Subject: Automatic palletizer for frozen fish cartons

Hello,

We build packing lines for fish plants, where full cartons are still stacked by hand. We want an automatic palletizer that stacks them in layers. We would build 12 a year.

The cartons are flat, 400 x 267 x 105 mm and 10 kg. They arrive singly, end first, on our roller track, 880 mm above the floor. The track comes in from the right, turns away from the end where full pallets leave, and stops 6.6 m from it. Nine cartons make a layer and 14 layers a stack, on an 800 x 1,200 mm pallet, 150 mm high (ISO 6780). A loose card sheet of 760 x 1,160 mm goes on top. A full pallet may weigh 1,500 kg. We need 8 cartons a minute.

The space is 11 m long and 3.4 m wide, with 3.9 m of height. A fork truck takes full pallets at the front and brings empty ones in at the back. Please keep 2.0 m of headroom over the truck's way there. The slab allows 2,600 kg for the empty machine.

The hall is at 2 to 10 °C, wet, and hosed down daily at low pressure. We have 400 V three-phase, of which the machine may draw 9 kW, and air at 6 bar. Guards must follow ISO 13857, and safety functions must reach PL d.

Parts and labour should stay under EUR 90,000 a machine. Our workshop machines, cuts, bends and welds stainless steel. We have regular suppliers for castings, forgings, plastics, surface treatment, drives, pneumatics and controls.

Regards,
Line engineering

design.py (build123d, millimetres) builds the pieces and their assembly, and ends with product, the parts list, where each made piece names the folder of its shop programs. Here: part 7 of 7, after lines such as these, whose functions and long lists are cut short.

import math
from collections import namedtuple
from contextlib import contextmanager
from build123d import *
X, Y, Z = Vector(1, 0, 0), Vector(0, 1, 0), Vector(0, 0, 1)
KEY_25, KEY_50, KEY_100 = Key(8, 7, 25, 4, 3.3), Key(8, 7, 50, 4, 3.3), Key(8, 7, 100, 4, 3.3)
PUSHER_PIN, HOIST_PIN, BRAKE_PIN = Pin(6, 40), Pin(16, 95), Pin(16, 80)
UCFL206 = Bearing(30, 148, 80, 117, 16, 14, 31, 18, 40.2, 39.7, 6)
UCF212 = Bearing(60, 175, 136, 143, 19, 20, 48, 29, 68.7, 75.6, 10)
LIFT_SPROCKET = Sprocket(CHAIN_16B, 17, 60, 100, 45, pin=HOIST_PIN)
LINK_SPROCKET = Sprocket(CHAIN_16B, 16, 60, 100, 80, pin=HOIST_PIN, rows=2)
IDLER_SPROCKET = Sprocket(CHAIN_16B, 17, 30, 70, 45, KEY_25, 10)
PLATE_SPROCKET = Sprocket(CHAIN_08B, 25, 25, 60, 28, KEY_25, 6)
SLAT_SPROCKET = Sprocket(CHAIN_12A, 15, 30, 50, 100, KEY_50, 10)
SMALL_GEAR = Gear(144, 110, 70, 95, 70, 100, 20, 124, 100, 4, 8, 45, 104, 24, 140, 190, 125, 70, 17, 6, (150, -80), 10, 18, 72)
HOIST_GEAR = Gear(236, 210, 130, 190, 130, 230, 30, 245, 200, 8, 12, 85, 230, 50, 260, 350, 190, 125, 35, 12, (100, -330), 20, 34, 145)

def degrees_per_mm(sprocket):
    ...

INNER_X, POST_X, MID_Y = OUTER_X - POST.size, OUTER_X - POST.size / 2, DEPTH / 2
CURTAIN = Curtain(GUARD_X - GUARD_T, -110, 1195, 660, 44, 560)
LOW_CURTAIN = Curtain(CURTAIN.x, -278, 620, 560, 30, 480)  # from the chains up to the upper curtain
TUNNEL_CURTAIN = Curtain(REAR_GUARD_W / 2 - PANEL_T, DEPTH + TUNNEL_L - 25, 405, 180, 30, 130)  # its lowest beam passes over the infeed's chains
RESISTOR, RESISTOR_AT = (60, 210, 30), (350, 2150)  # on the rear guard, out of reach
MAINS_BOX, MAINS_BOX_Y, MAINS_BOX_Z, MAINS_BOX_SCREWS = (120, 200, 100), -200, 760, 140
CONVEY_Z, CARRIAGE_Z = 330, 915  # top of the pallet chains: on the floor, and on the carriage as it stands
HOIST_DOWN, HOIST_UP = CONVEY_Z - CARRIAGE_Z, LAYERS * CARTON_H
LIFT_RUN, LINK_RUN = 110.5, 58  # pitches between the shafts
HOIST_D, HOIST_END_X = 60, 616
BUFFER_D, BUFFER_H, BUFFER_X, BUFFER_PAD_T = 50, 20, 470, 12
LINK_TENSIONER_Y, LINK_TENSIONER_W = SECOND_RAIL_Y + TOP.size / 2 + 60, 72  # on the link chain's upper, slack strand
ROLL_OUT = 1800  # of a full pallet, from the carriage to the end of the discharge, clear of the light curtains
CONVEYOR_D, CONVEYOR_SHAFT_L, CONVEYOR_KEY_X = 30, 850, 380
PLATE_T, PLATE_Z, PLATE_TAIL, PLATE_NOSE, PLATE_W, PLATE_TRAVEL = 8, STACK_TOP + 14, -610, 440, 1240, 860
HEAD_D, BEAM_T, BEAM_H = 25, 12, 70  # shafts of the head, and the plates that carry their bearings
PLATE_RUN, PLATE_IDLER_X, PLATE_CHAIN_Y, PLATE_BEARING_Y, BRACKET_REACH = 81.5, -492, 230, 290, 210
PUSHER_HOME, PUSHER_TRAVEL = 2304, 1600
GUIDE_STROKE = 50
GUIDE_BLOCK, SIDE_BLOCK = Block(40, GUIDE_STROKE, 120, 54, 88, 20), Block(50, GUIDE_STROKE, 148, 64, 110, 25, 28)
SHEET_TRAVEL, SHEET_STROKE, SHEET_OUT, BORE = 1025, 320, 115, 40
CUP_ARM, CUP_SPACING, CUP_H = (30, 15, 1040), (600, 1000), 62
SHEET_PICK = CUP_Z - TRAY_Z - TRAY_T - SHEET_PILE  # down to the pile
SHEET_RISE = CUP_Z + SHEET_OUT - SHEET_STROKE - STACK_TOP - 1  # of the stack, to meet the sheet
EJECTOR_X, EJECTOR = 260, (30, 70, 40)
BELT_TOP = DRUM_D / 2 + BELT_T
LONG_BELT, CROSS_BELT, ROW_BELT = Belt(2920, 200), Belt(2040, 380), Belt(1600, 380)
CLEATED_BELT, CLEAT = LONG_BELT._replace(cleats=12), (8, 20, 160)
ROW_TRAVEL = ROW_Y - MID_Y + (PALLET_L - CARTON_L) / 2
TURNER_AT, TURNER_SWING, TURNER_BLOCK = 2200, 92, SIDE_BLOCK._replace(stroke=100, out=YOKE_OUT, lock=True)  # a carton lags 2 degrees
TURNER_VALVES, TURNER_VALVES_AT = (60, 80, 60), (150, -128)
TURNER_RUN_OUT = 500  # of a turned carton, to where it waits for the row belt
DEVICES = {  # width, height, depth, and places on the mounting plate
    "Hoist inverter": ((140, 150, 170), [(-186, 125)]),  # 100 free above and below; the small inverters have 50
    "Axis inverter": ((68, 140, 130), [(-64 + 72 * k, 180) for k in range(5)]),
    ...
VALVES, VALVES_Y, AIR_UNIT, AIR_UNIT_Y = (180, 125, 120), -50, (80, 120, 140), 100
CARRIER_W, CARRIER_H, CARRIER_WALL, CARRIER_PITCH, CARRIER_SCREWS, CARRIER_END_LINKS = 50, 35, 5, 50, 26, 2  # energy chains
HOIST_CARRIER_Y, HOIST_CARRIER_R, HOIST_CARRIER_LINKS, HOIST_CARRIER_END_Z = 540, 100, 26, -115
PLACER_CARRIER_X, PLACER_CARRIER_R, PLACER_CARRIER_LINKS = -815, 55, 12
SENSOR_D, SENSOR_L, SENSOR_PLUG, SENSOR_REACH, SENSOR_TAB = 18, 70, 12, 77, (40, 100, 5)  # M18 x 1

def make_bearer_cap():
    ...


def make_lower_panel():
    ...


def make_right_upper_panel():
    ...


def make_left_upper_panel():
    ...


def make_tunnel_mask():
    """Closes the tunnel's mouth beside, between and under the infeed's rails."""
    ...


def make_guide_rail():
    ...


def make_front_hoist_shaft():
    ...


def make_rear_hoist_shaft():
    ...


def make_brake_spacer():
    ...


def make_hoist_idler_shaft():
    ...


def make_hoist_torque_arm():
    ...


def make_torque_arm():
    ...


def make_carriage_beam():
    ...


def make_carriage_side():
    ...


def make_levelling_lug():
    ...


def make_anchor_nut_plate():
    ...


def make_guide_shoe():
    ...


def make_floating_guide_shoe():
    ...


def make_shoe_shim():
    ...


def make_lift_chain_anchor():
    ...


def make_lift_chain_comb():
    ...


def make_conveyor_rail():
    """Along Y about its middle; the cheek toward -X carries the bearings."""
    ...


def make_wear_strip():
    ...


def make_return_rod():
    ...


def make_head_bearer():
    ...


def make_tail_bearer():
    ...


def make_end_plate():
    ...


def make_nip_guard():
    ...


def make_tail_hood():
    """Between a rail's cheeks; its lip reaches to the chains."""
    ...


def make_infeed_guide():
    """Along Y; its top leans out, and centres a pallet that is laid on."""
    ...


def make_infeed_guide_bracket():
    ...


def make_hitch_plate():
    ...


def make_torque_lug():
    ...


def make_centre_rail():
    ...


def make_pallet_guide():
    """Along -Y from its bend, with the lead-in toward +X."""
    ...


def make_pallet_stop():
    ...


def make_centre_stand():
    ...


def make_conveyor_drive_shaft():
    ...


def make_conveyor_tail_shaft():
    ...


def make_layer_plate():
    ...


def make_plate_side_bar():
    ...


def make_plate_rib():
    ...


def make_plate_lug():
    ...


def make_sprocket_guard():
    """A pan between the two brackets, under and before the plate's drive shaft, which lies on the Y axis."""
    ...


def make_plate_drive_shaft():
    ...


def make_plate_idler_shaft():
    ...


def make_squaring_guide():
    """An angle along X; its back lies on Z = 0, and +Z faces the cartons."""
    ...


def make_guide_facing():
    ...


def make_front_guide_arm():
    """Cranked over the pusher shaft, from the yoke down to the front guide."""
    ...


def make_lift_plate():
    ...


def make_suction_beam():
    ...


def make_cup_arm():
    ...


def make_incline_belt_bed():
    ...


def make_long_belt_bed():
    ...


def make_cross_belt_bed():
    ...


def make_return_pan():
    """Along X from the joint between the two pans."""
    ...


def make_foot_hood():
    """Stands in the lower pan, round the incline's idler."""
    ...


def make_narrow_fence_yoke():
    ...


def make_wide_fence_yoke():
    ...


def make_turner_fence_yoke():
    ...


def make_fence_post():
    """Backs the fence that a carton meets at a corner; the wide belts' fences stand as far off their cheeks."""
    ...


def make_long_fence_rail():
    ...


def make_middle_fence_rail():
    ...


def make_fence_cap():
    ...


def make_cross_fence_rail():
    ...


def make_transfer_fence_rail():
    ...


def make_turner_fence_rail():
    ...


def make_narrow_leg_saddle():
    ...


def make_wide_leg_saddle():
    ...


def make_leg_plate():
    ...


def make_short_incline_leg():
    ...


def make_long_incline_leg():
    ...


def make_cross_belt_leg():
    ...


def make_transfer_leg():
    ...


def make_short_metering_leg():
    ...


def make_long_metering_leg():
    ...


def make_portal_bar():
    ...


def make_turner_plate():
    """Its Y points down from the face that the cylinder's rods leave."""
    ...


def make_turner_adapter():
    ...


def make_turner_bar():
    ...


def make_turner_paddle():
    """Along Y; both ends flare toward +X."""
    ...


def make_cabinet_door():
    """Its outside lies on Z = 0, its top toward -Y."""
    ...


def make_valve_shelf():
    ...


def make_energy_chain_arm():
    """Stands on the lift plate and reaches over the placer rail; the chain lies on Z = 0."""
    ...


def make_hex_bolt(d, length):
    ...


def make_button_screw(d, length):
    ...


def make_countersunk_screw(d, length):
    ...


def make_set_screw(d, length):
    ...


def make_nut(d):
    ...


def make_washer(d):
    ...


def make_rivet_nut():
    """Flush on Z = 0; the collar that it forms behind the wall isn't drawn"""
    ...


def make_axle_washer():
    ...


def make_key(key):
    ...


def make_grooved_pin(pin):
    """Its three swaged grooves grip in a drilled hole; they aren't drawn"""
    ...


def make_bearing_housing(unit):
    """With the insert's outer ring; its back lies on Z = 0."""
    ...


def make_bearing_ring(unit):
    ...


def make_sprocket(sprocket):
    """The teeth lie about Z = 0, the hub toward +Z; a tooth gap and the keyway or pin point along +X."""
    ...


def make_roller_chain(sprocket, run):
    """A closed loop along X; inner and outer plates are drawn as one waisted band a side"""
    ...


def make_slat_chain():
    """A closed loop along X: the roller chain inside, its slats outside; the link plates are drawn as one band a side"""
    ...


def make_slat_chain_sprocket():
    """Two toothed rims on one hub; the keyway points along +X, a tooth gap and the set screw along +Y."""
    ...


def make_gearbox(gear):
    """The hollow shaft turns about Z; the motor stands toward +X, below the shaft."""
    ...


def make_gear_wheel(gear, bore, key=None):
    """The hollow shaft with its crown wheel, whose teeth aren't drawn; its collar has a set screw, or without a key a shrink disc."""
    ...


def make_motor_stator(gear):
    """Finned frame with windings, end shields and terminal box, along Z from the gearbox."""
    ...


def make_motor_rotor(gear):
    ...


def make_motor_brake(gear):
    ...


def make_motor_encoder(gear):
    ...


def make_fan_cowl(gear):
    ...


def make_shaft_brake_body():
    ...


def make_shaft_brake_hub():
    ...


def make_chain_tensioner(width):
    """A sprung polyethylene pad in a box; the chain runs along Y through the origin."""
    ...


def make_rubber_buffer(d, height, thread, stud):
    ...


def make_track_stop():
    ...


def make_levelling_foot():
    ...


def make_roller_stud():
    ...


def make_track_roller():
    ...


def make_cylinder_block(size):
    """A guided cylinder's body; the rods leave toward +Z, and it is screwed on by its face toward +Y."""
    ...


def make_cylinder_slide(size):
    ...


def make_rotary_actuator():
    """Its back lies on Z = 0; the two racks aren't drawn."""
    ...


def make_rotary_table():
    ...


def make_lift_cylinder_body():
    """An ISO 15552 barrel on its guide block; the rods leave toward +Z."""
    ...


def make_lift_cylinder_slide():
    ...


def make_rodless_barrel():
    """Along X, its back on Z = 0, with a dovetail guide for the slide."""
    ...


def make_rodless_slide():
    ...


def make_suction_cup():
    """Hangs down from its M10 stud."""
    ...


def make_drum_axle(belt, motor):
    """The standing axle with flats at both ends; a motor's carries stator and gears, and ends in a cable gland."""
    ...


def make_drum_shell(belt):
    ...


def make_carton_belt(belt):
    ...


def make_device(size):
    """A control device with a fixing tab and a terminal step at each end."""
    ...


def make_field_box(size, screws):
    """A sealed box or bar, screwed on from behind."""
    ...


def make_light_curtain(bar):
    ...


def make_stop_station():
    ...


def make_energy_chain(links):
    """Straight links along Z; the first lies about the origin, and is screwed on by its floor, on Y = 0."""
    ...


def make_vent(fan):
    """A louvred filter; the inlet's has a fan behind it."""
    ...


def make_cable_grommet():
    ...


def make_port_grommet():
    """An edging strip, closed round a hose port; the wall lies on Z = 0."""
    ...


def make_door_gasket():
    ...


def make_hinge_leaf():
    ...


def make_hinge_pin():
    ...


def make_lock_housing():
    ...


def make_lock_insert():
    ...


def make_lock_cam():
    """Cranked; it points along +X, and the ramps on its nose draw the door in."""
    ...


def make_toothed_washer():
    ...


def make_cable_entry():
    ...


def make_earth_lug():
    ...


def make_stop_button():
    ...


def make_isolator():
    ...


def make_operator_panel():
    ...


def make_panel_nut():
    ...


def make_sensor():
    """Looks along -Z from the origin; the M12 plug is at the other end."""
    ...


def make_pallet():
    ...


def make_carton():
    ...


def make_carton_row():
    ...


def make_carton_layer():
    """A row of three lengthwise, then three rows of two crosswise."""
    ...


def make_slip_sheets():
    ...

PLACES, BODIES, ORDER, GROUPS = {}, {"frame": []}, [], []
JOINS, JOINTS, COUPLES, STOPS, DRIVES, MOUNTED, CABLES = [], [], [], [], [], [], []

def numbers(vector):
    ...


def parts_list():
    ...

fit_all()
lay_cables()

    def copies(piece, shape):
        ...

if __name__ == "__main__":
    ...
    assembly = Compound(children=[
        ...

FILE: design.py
        *copies("Front guide arm", make_front_guide_arm()),  # Front guide arm
        *copies("Squaring guide", make_squaring_guide()),  # Squaring guide
        *copies("Guide facing", make_guide_facing()),  # Guide facing
        *copies("Side guide cylinder", make_cylinder_block(SIDE_BLOCK)),  # Side guide cylinder
        *copies("Side guide cylinder slide", make_cylinder_slide(SIDE_BLOCK)),  # Side guide cylinder slide
        *copies("Front hoist shaft", make_front_hoist_shaft()),  # Front hoist shaft
        *copies("Shaft brake", make_shaft_brake_body()),  # Shaft brake
        *copies("Shaft brake hub", make_shaft_brake_hub()),  # Shaft brake hub
        *copies("Grooved pin 16x80", make_grooved_pin(BRAKE_PIN)),  # Grooved pin 16x80
        *copies("Brake spacer", make_brake_spacer()),  # Brake spacer
        *copies("Link sprocket", make_sprocket(LINK_SPROCKET)),  # Link sprocket
        *copies("Grooved pin 16x95", make_grooved_pin(HOIST_PIN)),  # Grooved pin 16x95
        *copies("Hoist bearing housing", make_bearing_housing(UCF212)),  # Hoist bearing housing
        *copies("Hoist bearing inner ring", make_bearing_ring(UCF212)),  # Hoist bearing inner ring
        *copies("Lift sprocket", make_sprocket(LIFT_SPROCKET)),  # Lift sprocket
        *copies("Idler sprocket", make_sprocket(IDLER_SPROCKET)),  # Idler sprocket
        *copies("Hoist idler shaft", make_hoist_idler_shaft()),  # Hoist idler shaft
        *copies("Shaft bearing housing", make_bearing_housing(UCFL206)),  # Shaft bearing housing
        *copies("Shaft bearing inner ring", make_bearing_ring(UCFL206)),  # Shaft bearing inner ring
        *copies("Rear hoist shaft", make_rear_hoist_shaft()),  # Rear hoist shaft
        *copies("Hoist motor stator", make_motor_stator(HOIST_GEAR)),  # Hoist motor stator
        *copies("Hoist motor rotor", make_motor_rotor(HOIST_GEAR)),  # Hoist motor rotor
        *copies("Hoist gear wheel", make_gear_wheel(HOIST_GEAR, HOIST_D)),  # Hoist gear wheel
        *copies("Hoist gearbox", make_gearbox(HOIST_GEAR)),  # Hoist gearbox
        *copies("Hoist motor cowl", make_fan_cowl(HOIST_GEAR)),  # Hoist motor cowl
        *copies("Hoist motor brake", make_motor_brake(HOIST_GEAR)),  # Hoist motor brake
        *copies("Hoist encoder", make_motor_encoder(HOIST_GEAR)),  # Hoist encoder
        *copies("Hoist torque arm", make_hoist_torque_arm()),  # Hoist torque arm
        *copies("Link chain", make_roller_chain(LINK_SPROCKET, LINK_RUN)),  # Link chain
        *copies("Link chain tensioner", make_chain_tensioner(LINK_TENSIONER_W)),  # Link chain tensioner
        *copies("Inductive limit switch", make_sensor()),  # Inductive limit switch
        *copies("Sensor nut", make_nut(SENSOR_D)),  # Sensor nut
        *copies("Photocell", make_sensor()),  # Photocell
        *copies("Hoist buffer", make_rubber_buffer(BUFFER_D, BUFFER_H, 10, BUFFER_PAD_T - 1)),  # Hoist buffer
        *copies("Guide rail", make_guide_rail()),  # Guide rail
        *copies("Carriage beam", make_carriage_beam()),  # Carriage beam
        *copies("Carriage side", make_carriage_side()),  # Carriage side
        *copies("Levelling lug", make_levelling_lug()),  # Levelling lug
        *copies("Centre stand", make_centre_stand()),  # Centre stand
        *copies("Centre rail", make_centre_rail()),  # Centre rail
        *copies("Pallet guide", make_pallet_guide()),  # Pallet guide
        *copies("Conveyor rail", make_conveyor_rail()),  # Conveyor rail
        *copies("Torque lug", make_torque_lug()),  # Torque lug
        *copies("Pallet stop", make_pallet_stop()),  # Pallet stop
        *copies("Wear strip", make_wear_strip()),  # Wear strip
        *copies("Return rod", make_return_rod()),  # Return rod
        *copies("Conveyor drive shaft", make_conveyor_drive_shaft()),  # Conveyor drive shaft
        *copies("Conveyor motor stator", make_motor_stator(SMALL_GEAR)),  # Conveyor motor stator
        *copies("Conveyor motor rotor", make_motor_rotor(SMALL_GEAR)),  # Conveyor motor rotor
        *copies("Conveyor gear wheel", make_gear_wheel(SMALL_GEAR, CONVEYOR_D, KEY_50)),  # Conveyor gear wheel
        *copies("Conveyor gearbox", make_gearbox(SMALL_GEAR)),  # Conveyor gearbox
        *copies("Conveyor motor cowl", make_fan_cowl(SMALL_GEAR)),  # Conveyor motor cowl
        *copies("Torque arm", make_torque_arm()),  # Torque arm
        *copies("Slat chain sprocket", make_slat_chain_sprocket()),  # Slat chain sprocket
        *copies("Conveyor tail shaft", make_conveyor_tail_shaft()),  # Conveyor tail shaft
        *copies("Slat chain", make_slat_chain()),  # Slat chain
        *copies("Guide shoe", make_guide_shoe()),  # Guide shoe
        *copies("Shoe shim", make_shoe_shim()),  # Shoe shim
        *copies("Lift chain anchor", make_lift_chain_anchor()),  # Lift chain anchor
        *copies("Lift chain comb", make_lift_chain_comb()),  # Lift chain comb
        *copies("Anchor nut plate", make_anchor_nut_plate()),  # Anchor nut plate
        *copies("Floating guide shoe", make_floating_guide_shoe()),  # Floating guide shoe
        *copies("Energy chain end", make_energy_chain(CARRIER_END_LINKS)),  # Energy chain end

        *copies("Hoist energy chain", make_energy_chain(HOIST_CARRIER_LINKS)),  # Hoist energy chain
        *copies("Lift chain", make_roller_chain(LIFT_SPROCKET, LIFT_RUN)),  # Lift chain
        *copies("Layer plate", make_layer_plate()),  # Layer plate
        *copies("Plate rib", make_plate_rib()),  # Plate rib
        *copies("Plate side bar", make_plate_side_bar()),  # Plate side bar
        *copies("Plate lug", make_plate_lug()),  # Plate lug
        *copies("Track roller", make_track_roller()),  # Track roller
        *copies("Roller stud", make_roller_stud()),  # Roller stud
        *copies("Sprocket guard", make_sprocket_guard()),  # Sprocket guard
        *copies("Track stop", make_track_stop()),  # Track stop
        *copies("Plate idler shaft", make_plate_idler_shaft()),  # Plate idler shaft
        *copies("Plate sprocket", make_sprocket(PLATE_SPROCKET)),  # Plate sprocket
        *copies("Plate drive shaft", make_plate_drive_shaft()),  # Plate drive shaft
        *copies("Plate motor stator", make_motor_stator(SMALL_GEAR)),  # Plate motor stator
        *copies("Plate motor rotor", make_motor_rotor(SMALL_GEAR)),  # Plate motor rotor
        *copies("Plate gear wheel", make_gear_wheel(SMALL_GEAR, HEAD_D, KEY_50)),  # Plate gear wheel
        *copies("Plate gearbox", make_gearbox(SMALL_GEAR)),  # Plate gearbox
        *copies("Plate motor cowl", make_fan_cowl(SMALL_GEAR)),  # Plate motor cowl
        *copies("Plate motor brake", make_motor_brake(SMALL_GEAR)),  # Plate motor brake
        *copies("Plate encoder", make_motor_encoder(SMALL_GEAR)),  # Plate encoder
        *copies("Plate chain", make_roller_chain(PLATE_SPROCKET, PLATE_RUN)),  # Plate chain
        *copies("Row idler axle", make_drum_axle(ROW_BELT, motor=False)),  # Row idler axle
        *copies("Row idler shell", make_drum_shell(ROW_BELT)),  # Row idler shell
        *copies("Row drum motor axle", make_drum_axle(ROW_BELT, motor=True)),  # Row drum motor axle
        *copies("Row drum motor shell", make_drum_shell(ROW_BELT)),  # Row drum motor shell
        *copies("Axle washer", make_axle_washer()),  # Axle washer
        *copies("Row carton belt", make_carton_belt(ROW_BELT)),  # Row carton belt
        *copies("Rivet nut", make_rivet_nut()),  # Rivet nut
        *copies("Lower panel", make_lower_panel()),  # Lower panel
        *copies("Left upper panel", make_left_upper_panel()),  # Left upper panel
        *copies("Right upper panel", make_right_upper_panel()),  # Right upper panel
        *copies("Valve shelf", make_valve_shelf()),  # Valve shelf
        *copies("Port grommet", make_port_grommet()),  # Port grommet
        *copies("Pusher motor stator", make_motor_stator(SMALL_GEAR)),  # Pusher motor stator
        *copies("Pusher motor rotor", make_motor_rotor(SMALL_GEAR)),  # Pusher motor rotor
        *copies("Pusher gear wheel", make_gear_wheel(SMALL_GEAR, HEAD_D)),  # Pusher gear wheel
        *copies("Pusher gearbox", make_gearbox(SMALL_GEAR)),  # Pusher gearbox
        *copies("Pusher motor cowl", make_fan_cowl(SMALL_GEAR)),  # Pusher motor cowl
        *copies("Pusher motor brake", make_motor_brake(SMALL_GEAR)),  # Pusher motor brake
        *copies("Pusher encoder", make_motor_encoder(SMALL_GEAR)),  # Pusher encoder
        *copies("Rodless cylinder", make_rodless_barrel()),  # Rodless cylinder
        *copies("Rodless cylinder slide", make_rodless_slide()),  # Rodless cylinder slide
        *copies("Placer energy chain", make_energy_chain(PLACER_CARRIER_LINKS)),  # Placer energy chain
        *copies("Lift plate", make_lift_plate()),  # Lift plate
        *copies("Energy chain arm", make_energy_chain_arm()),  # Energy chain arm
        *copies("Lift cylinder", make_lift_cylinder_body()),  # Lift cylinder
        *copies("Lift cylinder slide", make_lift_cylinder_slide()),  # Lift cylinder slide
        *copies("Suction beam", make_suction_beam()),  # Suction beam
        *copies("Cup arm", make_cup_arm()),  # Cup arm
        *copies("Suction cup", make_suction_cup()),  # Suction cup
        *copies("Vacuum ejector", make_device(EJECTOR)),  # Vacuum ejector
        *copies("Head bearer", make_head_bearer()),  # Head bearer
        *copies("Bearer cap", make_bearer_cap()),  # Bearer cap
        *copies("Tail bearer", make_tail_bearer()),  # Tail bearer
        *copies("End plate", make_end_plate()),  # End plate
        *copies("Nip guard", make_nip_guard()),  # Nip guard
        *copies("Hitch plate", make_hitch_plate()),  # Hitch plate
        *copies("Levelling foot", make_levelling_foot()),  # Levelling foot
        *copies("Tunnel mask", make_tunnel_mask()),  # Tunnel mask
        *copies("Tail hood", make_tail_hood()),  # Tail hood
        *copies("Infeed guide bracket", make_infeed_guide_bracket()),  # Infeed guide bracket
        *copies("Infeed guide", make_infeed_guide()),  # Infeed guide
        *copies("Leg plate", make_leg_plate()),  # Leg plate
        *copies("Short metering leg", make_short_metering_leg()),  # Short metering leg
        *copies("Narrow leg saddle", make_narrow_leg_saddle()),  # Narrow leg saddle
        *copies("Long metering leg", make_long_metering_leg()),  # Long metering leg
        *copies("Long belt bed", make_long_belt_bed()),  # Long belt bed
        *copies("Narrow fence yoke", make_narrow_fence_yoke()),  # Narrow fence yoke
        *copies("Middle fence rail", make_middle_fence_rail()),  # Middle fence rail
        *copies("Fence cap", make_fence_cap()),  # Fence cap
        *copies("Turner fence yoke", make_turner_fence_yoke()),  # Turner fence yoke
        *copies("Turner fence rail", make_turner_fence_rail()),  # Turner fence rail
        *copies("Portal bar", make_portal_bar()),  # Portal bar
        *copies("Turner plate", make_turner_plate()),  # Turner plate
        *copies("Turner cylinder", make_cylinder_block(TURNER_BLOCK)),  # Turner cylinder
        *copies("Turner cylinder slide", make_cylinder_slide(TURNER_BLOCK)),  # Turner cylinder slide
        *copies("Turner valve terminal", make_device(TURNER_VALVES)),  # Turner valve terminal
        *copies("Turner adapter", make_turner_adapter()),  # Turner adapter
        *copies("Rotary actuator", make_rotary_actuator()),  # Rotary actuator
        *copies("Rotary table", make_rotary_table()),  # Rotary table
        *copies("Turner bar", make_turner_bar()),  # Turner bar
        *copies("Turner paddle", make_turner_paddle()),  # Turner paddle
        *copies("Feed idler axle", make_drum_axle(LONG_BELT, motor=False)),  # Feed idler axle
        *copies("Feed idler shell", make_drum_shell(LONG_BELT)),  # Feed idler shell
        *copies("Feed drum motor axle", make_drum_axle(LONG_BELT, motor=True)),  # Feed drum motor axle
        *copies("Feed drum motor shell", make_drum_shell(LONG_BELT)),  # Feed drum motor shell
        *copies("Long carton belt", make_carton_belt(LONG_BELT)),  # Long carton belt
        *copies("Transfer leg", make_transfer_leg()),  # Transfer leg
        *copies("Fence post", make_fence_post()),  # Fence post
        *copies("Long fence rail", make_long_fence_rail()),  # Long fence rail
        *copies("Transfer fence rail", make_transfer_fence_rail()),  # Transfer fence rail
        *copies("Transfer carton belt", make_carton_belt(LONG_BELT)),  # Transfer carton belt
        *copies("Cross belt leg", make_cross_belt_leg()),  # Cross belt leg
        *copies("Wide leg saddle", make_wide_leg_saddle()),  # Wide leg saddle
        *copies("Cross belt bed", make_cross_belt_bed()),  # Cross belt bed
        *copies("Wide fence yoke", make_wide_fence_yoke()),  # Wide fence yoke
        *copies("Cross fence rail", make_cross_fence_rail()),  # Cross fence rail
        *copies("Cross carton belt", make_carton_belt(CROSS_BELT)),  # Cross carton belt
        *copies("Short incline leg", make_short_incline_leg()),  # Short incline leg
        *copies("Long incline leg", make_long_incline_leg()),  # Long incline leg
        *copies("Incline belt bed", make_incline_belt_bed()),  # Incline belt bed
        *copies("Emergency stop station", make_stop_station()),  # Emergency stop station
        *copies("Incline drum motor axle", make_drum_axle(CLEATED_BELT, motor=True)),  # Incline drum motor axle
        *copies("Incline drum motor shell", make_drum_shell(CLEATED_BELT)),  # Incline drum motor shell
        *copies("Cleated carton belt", make_carton_belt(CLEATED_BELT)),  # Cleated carton belt
        *copies("Return pan", make_return_pan()),  # Return pan
        *copies("Foot hood", make_foot_hood()),  # Foot hood
        *copies("Hoist inverter", make_device(DEVICES["Hoist inverter"][0])),  # Hoist inverter
        *copies("Axis inverter", make_device(DEVICES["Axis inverter"][0])),  # Axis inverter
        *copies("Belt inverter", make_device(DEVICES["Belt inverter"][0])),  # Belt inverter
        *copies("Power supply", make_device(DEVICES["Power supply"][0])),  # Power supply
        *copies("Branch breaker block", make_device(DEVICES["Branch breaker block"][0])),  # Branch breaker block
        *copies("PLC", make_device(DEVICES["PLC"][0])),  # PLC
        *copies("Safety relay", make_device(DEVICES["Safety relay"][0])),  # Safety relay
        *copies("Contactor", make_device(DEVICES["Contactor"][0])),  # Contactor
        *copies("Breaker block", make_device(DEVICES["Breaker block"][0])),  # Breaker block
        *copies("Terminal strip", make_device(DEVICES["Terminal strip"][0])),  # Terminal strip
        *copies("Earth lug", make_earth_lug()),  # Earth lug
        *copies("Toothed washer", make_toothed_washer()),  # Toothed washer
        *copies("Filter fan", make_vent(fan=True)),  # Filter fan
        *copies("Outlet filter", make_vent(fan=False)),  # Outlet filter
        *copies("Cable entry plate", make_cable_entry()),  # Cable entry plate
        *copies("Cabinet door", make_cabinet_door()),  # Cabinet door
        *copies("Hinge leaf", make_hinge_leaf()),  # Hinge leaf
        *copies("Door gasket", make_door_gasket()),  # Door gasket
        *copies("Emergency stop button", make_stop_button()),  # Emergency stop button
        *copies("Main isolator switch", make_isolator()),  # Main isolator switch
        *copies("Operator panel", make_operator_panel()),  # Operator panel
        *copies("Lock housing", make_lock_housing()),  # Lock housing
        *copies("Lock insert", make_lock_insert()),  # Lock insert
        *copies("Panel nut", make_panel_nut()),  # Panel nut
        *copies("Lock cam", make_lock_cam()),  # Lock cam
        *copies("Hinge pin", make_hinge_pin()),  # Hinge pin
        *copies("Light curtain", make_light_curtain(CURTAIN)),  # Light curtain
        *copies("Low light curtain", make_light_curtain(LOW_CURTAIN)),  # Low light curtain
        *copies("Tunnel light curtain", make_light_curtain(TUNNEL_CURTAIN)),  # Tunnel light curtain
        *copies("Braking resistor", make_device(RESISTOR)),  # Braking resistor
        *copies("Mains junction box", make_field_box(MAINS_BOX, MAINS_BOX_SCREWS)),  # Mains junction box
        *copies("Cable grommet", make_cable_grommet()),  # Cable grommet
        *copies("Valve terminal", make_device(VALVES)),  # Valve terminal
        *copies("Air service unit", make_device(AIR_UNIT)),  # Air service unit
        *copies("Slip sheets", make_slip_sheets()),  # Slip sheets
        *copies("Carton row", make_carton_row()),  # Carton row
        *copies("Pallet", make_pallet()),  # Pallet
        *copies("Carton layer", make_carton_layer()),  # Carton layer
        *copies("Carton", make_carton()),  # Carton
        *copies("Bolt M10x16", make_hex_bolt(10, 16)),  # Bolt M10x16
        *copies("Bolt M10x60", make_hex_bolt(10, 60)),  # Bolt M10x60
        *copies("Bolt M12x30", make_hex_bolt(12, 30)),  # Bolt M12x30
        *copies("Bolt M12x35", make_hex_bolt(12, 35)),  # Bolt M12x35
        *copies("Bolt M12x40", make_hex_bolt(12, 40)),  # Bolt M12x40
        *copies("Bolt M12x50", make_hex_bolt(12, 50)),  # Bolt M12x50
        *copies("Bolt M12x70", make_hex_bolt(12, 70)),  # Bolt M12x70
        *copies("Bolt M16x200", make_hex_bolt(16, 200)),  # Bolt M16x200
        *copies("Bolt M16x40", make_hex_bolt(16, 40)),  # Bolt M16x40
        *copies("Bolt M20x35", make_hex_bolt(20, 35)),  # Bolt M20x35
        *copies("Bolt M6x25", make_hex_bolt(6, 25)),  # Bolt M6x25
        *copies("Bolt M8x100", make_hex_bolt(8, 100)),  # Bolt M8x100
        *copies("Bolt M8x12", make_hex_bolt(8, 12)),  # Bolt M8x12
        *copies("Bolt M8x16", make_hex_bolt(8, 16)),  # Bolt M8x16
        *copies("Bolt M8x20", make_hex_bolt(8, 20)),  # Bolt M8x20
        *copies("Bolt M8x25", make_hex_bolt(8, 25)),  # Bolt M8x25
        *copies("Bolt M8x60", make_hex_bolt(8, 60)),  # Bolt M8x60
        *copies("Bolt M8x80", make_hex_bolt(8, 80)),  # Bolt M8x80
        *copies("Button screw M4x12", make_button_screw(4, 12)),  # Button screw M4x12
        *copies("Button screw M4x8", make_button_screw(4, 8)),  # Button screw M4x8
        *copies("Button screw M6x10", make_button_screw(6, 10)),  # Button screw M6x10
        *copies("Button screw M6x16", make_button_screw(6, 16)),  # Button screw M6x16
        *copies("Button screw M6x20", make_button_screw(6, 20)),  # Button screw M6x20
        *copies("Countersunk screw M6x16", make_countersunk_screw(6, 16)),  # Countersunk screw M6x16
        *copies("Countersunk screw M6x35", make_countersunk_screw(6, 35)),  # Countersunk screw M6x35
        *copies("Countersunk screw M8x20", make_countersunk_screw(8, 20)),  # Countersunk screw M8x20
        *copies("Key 8x7x100", make_key(KEY_100)),  # Key 8x7x100
        *copies("Key 8x7x25", make_key(KEY_25)),  # Key 8x7x25
        *copies("Key 8x7x50", make_key(KEY_50)),  # Key 8x7x50
        *copies("Nut M10", make_nut(10)),  # Nut M10
        *copies("Nut M12", make_nut(12)),  # Nut M12
        *copies("Nut M16", make_nut(16)),  # Nut M16
        *copies("Nut M4", make_nut(4)),  # Nut M4
        *copies("Nut M6", make_nut(6)),  # Nut M6
        *copies("Nut M8", make_nut(8)),  # Nut M8
        *copies("Set screw M10x10", make_set_screw(10, 10)),  # Set screw M10x10
        *copies("Set screw M10x20", make_set_screw(10, 20)),  # Set screw M10x20
        *copies("Set screw M6x10", make_set_screw(6, 10)),  # Set screw M6x10
        *copies("Set screw M6x6", make_set_screw(6, 6)),  # Set screw M6x6
        *copies("Washer M12", make_washer(12)),  # Washer M12
    ])

    product = {
        "name": "Stainless high-infeed layer palletizer robot",
        "yearly": 12,
        "pieces": parts_list(),
        "bodies": BODIES,
        "joins": JOINS,
        "joints": JOINTS,
        "stops": STOPS,
        "couples": COUPLES,
        "drives": DRIVES,
        "tools": [{"on": "Centre rail-1", "at": [0, MID_Y, CARRIAGE_Z - 3], "payload_kg": 1500},  # the pallet rides on the chains beside it
                  {"on": "Suction cup-1", "at": numbers(PLACES["Suction cup"][0].position - Z * CUP_H), "payload_kg": 0.5}],
        # 400 V, 3 phases, 25 A, 5 x 4 mm2: supply pipe - junction box - lower terminal strip - isolator - breakers - two contactors - hoist inverter,
        # and branch breakers: 6 A for axis inverters 1 and 2, 10 A for 3 to 5, 6 A for the belt inverters.
        # 24 V, 10 A: power supply - safety relay, PLC, operator panel, filter fan, valve terminals and sensors.
        # Earth: lower strip - a stud on the welded mounting plate, a stud on the door, and a core in each motor's cable.
        # Air, 6 bar, about 180 Nl/min: blue main - service unit with dump valve - valve terminal - the turner's valve terminal.
        # Hoist motor 11 A (14 peak), its brake and encoder: hoist inverter; hybrid cable 14 (4 x 2.5 mm2), upper way 20; braking resistor, upper way 0.
        # Plate motor 1.9 A (3.2 peak), its brake and encoder: axis inverter 1; hybrid cable 10 (4 x 1 mm2), upper way 18.
        # Pusher motor 1.5 A (2.5 peak), its brake and encoder: axis inverter 2; hybrid cable 10 (4 x 1 mm2), upper way 2.
        # Carriage, discharge and infeed motors 2.6 A (4.2 peak): axis inverters 3 to 5; cables 10 (4 x 1.5 mm2), lower ways 10 (energy chain), 6 and 12.
        # Five drum motors, up to 1 A (1.6 peak): belt inverters 1 to 5; cables 7 (4 x 0.75 mm2), upper ways 8, 9, 11, 22 and 24.
        # Six cylinders, the sheet lift's rod lock, the ejector and the shaft brake: valves 1 to 9, hoses 6; the sheet lift goes down at 1 bar.
        # The turner's cylinder, rod lock: its own valve terminal.
        # Reed switches: the valve terminals; their bus cables 7, upper ways 4 and 15.
        # Into the safety relay: the stop button and four stop stations (lower ways 4, 9 and 13, upper way 14); the front curtains (lower ways 3 and 8),
        #; the tunnel's curtain (lower ways 20 and 22), which locks the hoist while it
        # is broken; the hoist's final limits (upper way 1, lower way 0); the link chain's slack contact (upper way 7).
        # Out of it: contactors, safe torque off, and the dump valve (upper way 6); all brakes and rod locks then close.
        "cables": CABLES,
        "order": ORDER,
        "show": [
            {"move": {"layer plate": PLATE_TRAVEL, "sheet lift": SHEET_PICK, "turner lift": TURNER_BLOCK.stroke,
                      **{f"{name} belt": 420 for name in ("incline", "cross", "transfer", "metering", "row")}}, "seconds": 0.8},
            {"move": {"sheet lift": -SHEET_OUT, "hoist": SHEET_RISE}, "seconds": 0.4},
            {"move": {"sheet traverse": SHEET_TRAVEL, "turner swing": TURNER_SWING, "turned carton.turn": 90}, "seconds": 0.6},
            {"move": {"sheet lift": SHEET_STROKE - SHEET_OUT, "turner lift": 0}, "seconds": 0.3},
            {"move": {"sheet lift": -SHEET_OUT, "hoist": 0}, "seconds": 0.3},
            {"move": {"sheet traverse": 0, "layer plate": 0, "hoist": HOIST_DOWN, "turner swing": 0, "turned carton.slide": TURNER_RUN_OUT,
                      "metering belt": 420 + math.degrees(TURNER_RUN_OUT / BELT_TOP)}, "seconds": 1.2},
            {"move": {"row pusher": PUSHER_TRAVEL, "carton row": ROW_TRAVEL, "pallet load": ROLL_OUT,
                      **{f"{name} drive shaft": ROLL_OUT * degrees_per_mm(SLAT_SPROCKET) for name in ("infeed", "carriage", "discharge")}}, "seconds": 1.8},
            {"move": {f"{name} guide": GUIDE_STROKE for name in ("left", "right", "front")}, "seconds": 0.3},
            {"move": {"row pusher": 0, "pallet stop": GUIDE_STROKE, **{f"{name} guide": 0 for name in ("left", "right", "front")}}, "seconds": 0.7},
        ],
        "carries": [{"on": ["Conveyor rail-1", "Conveyor rail-2"], "newtons": 14700}, {"on": ["Layer plate-1"], "newtons": 900}],
        "stands": False,
        "mounted": MOUNTED,  # the plates of the posts and belt legs; their floor anchors aren't drawn
        "spec": {"grams": 2030000, "volts": 400, "watts": 9000},
    }
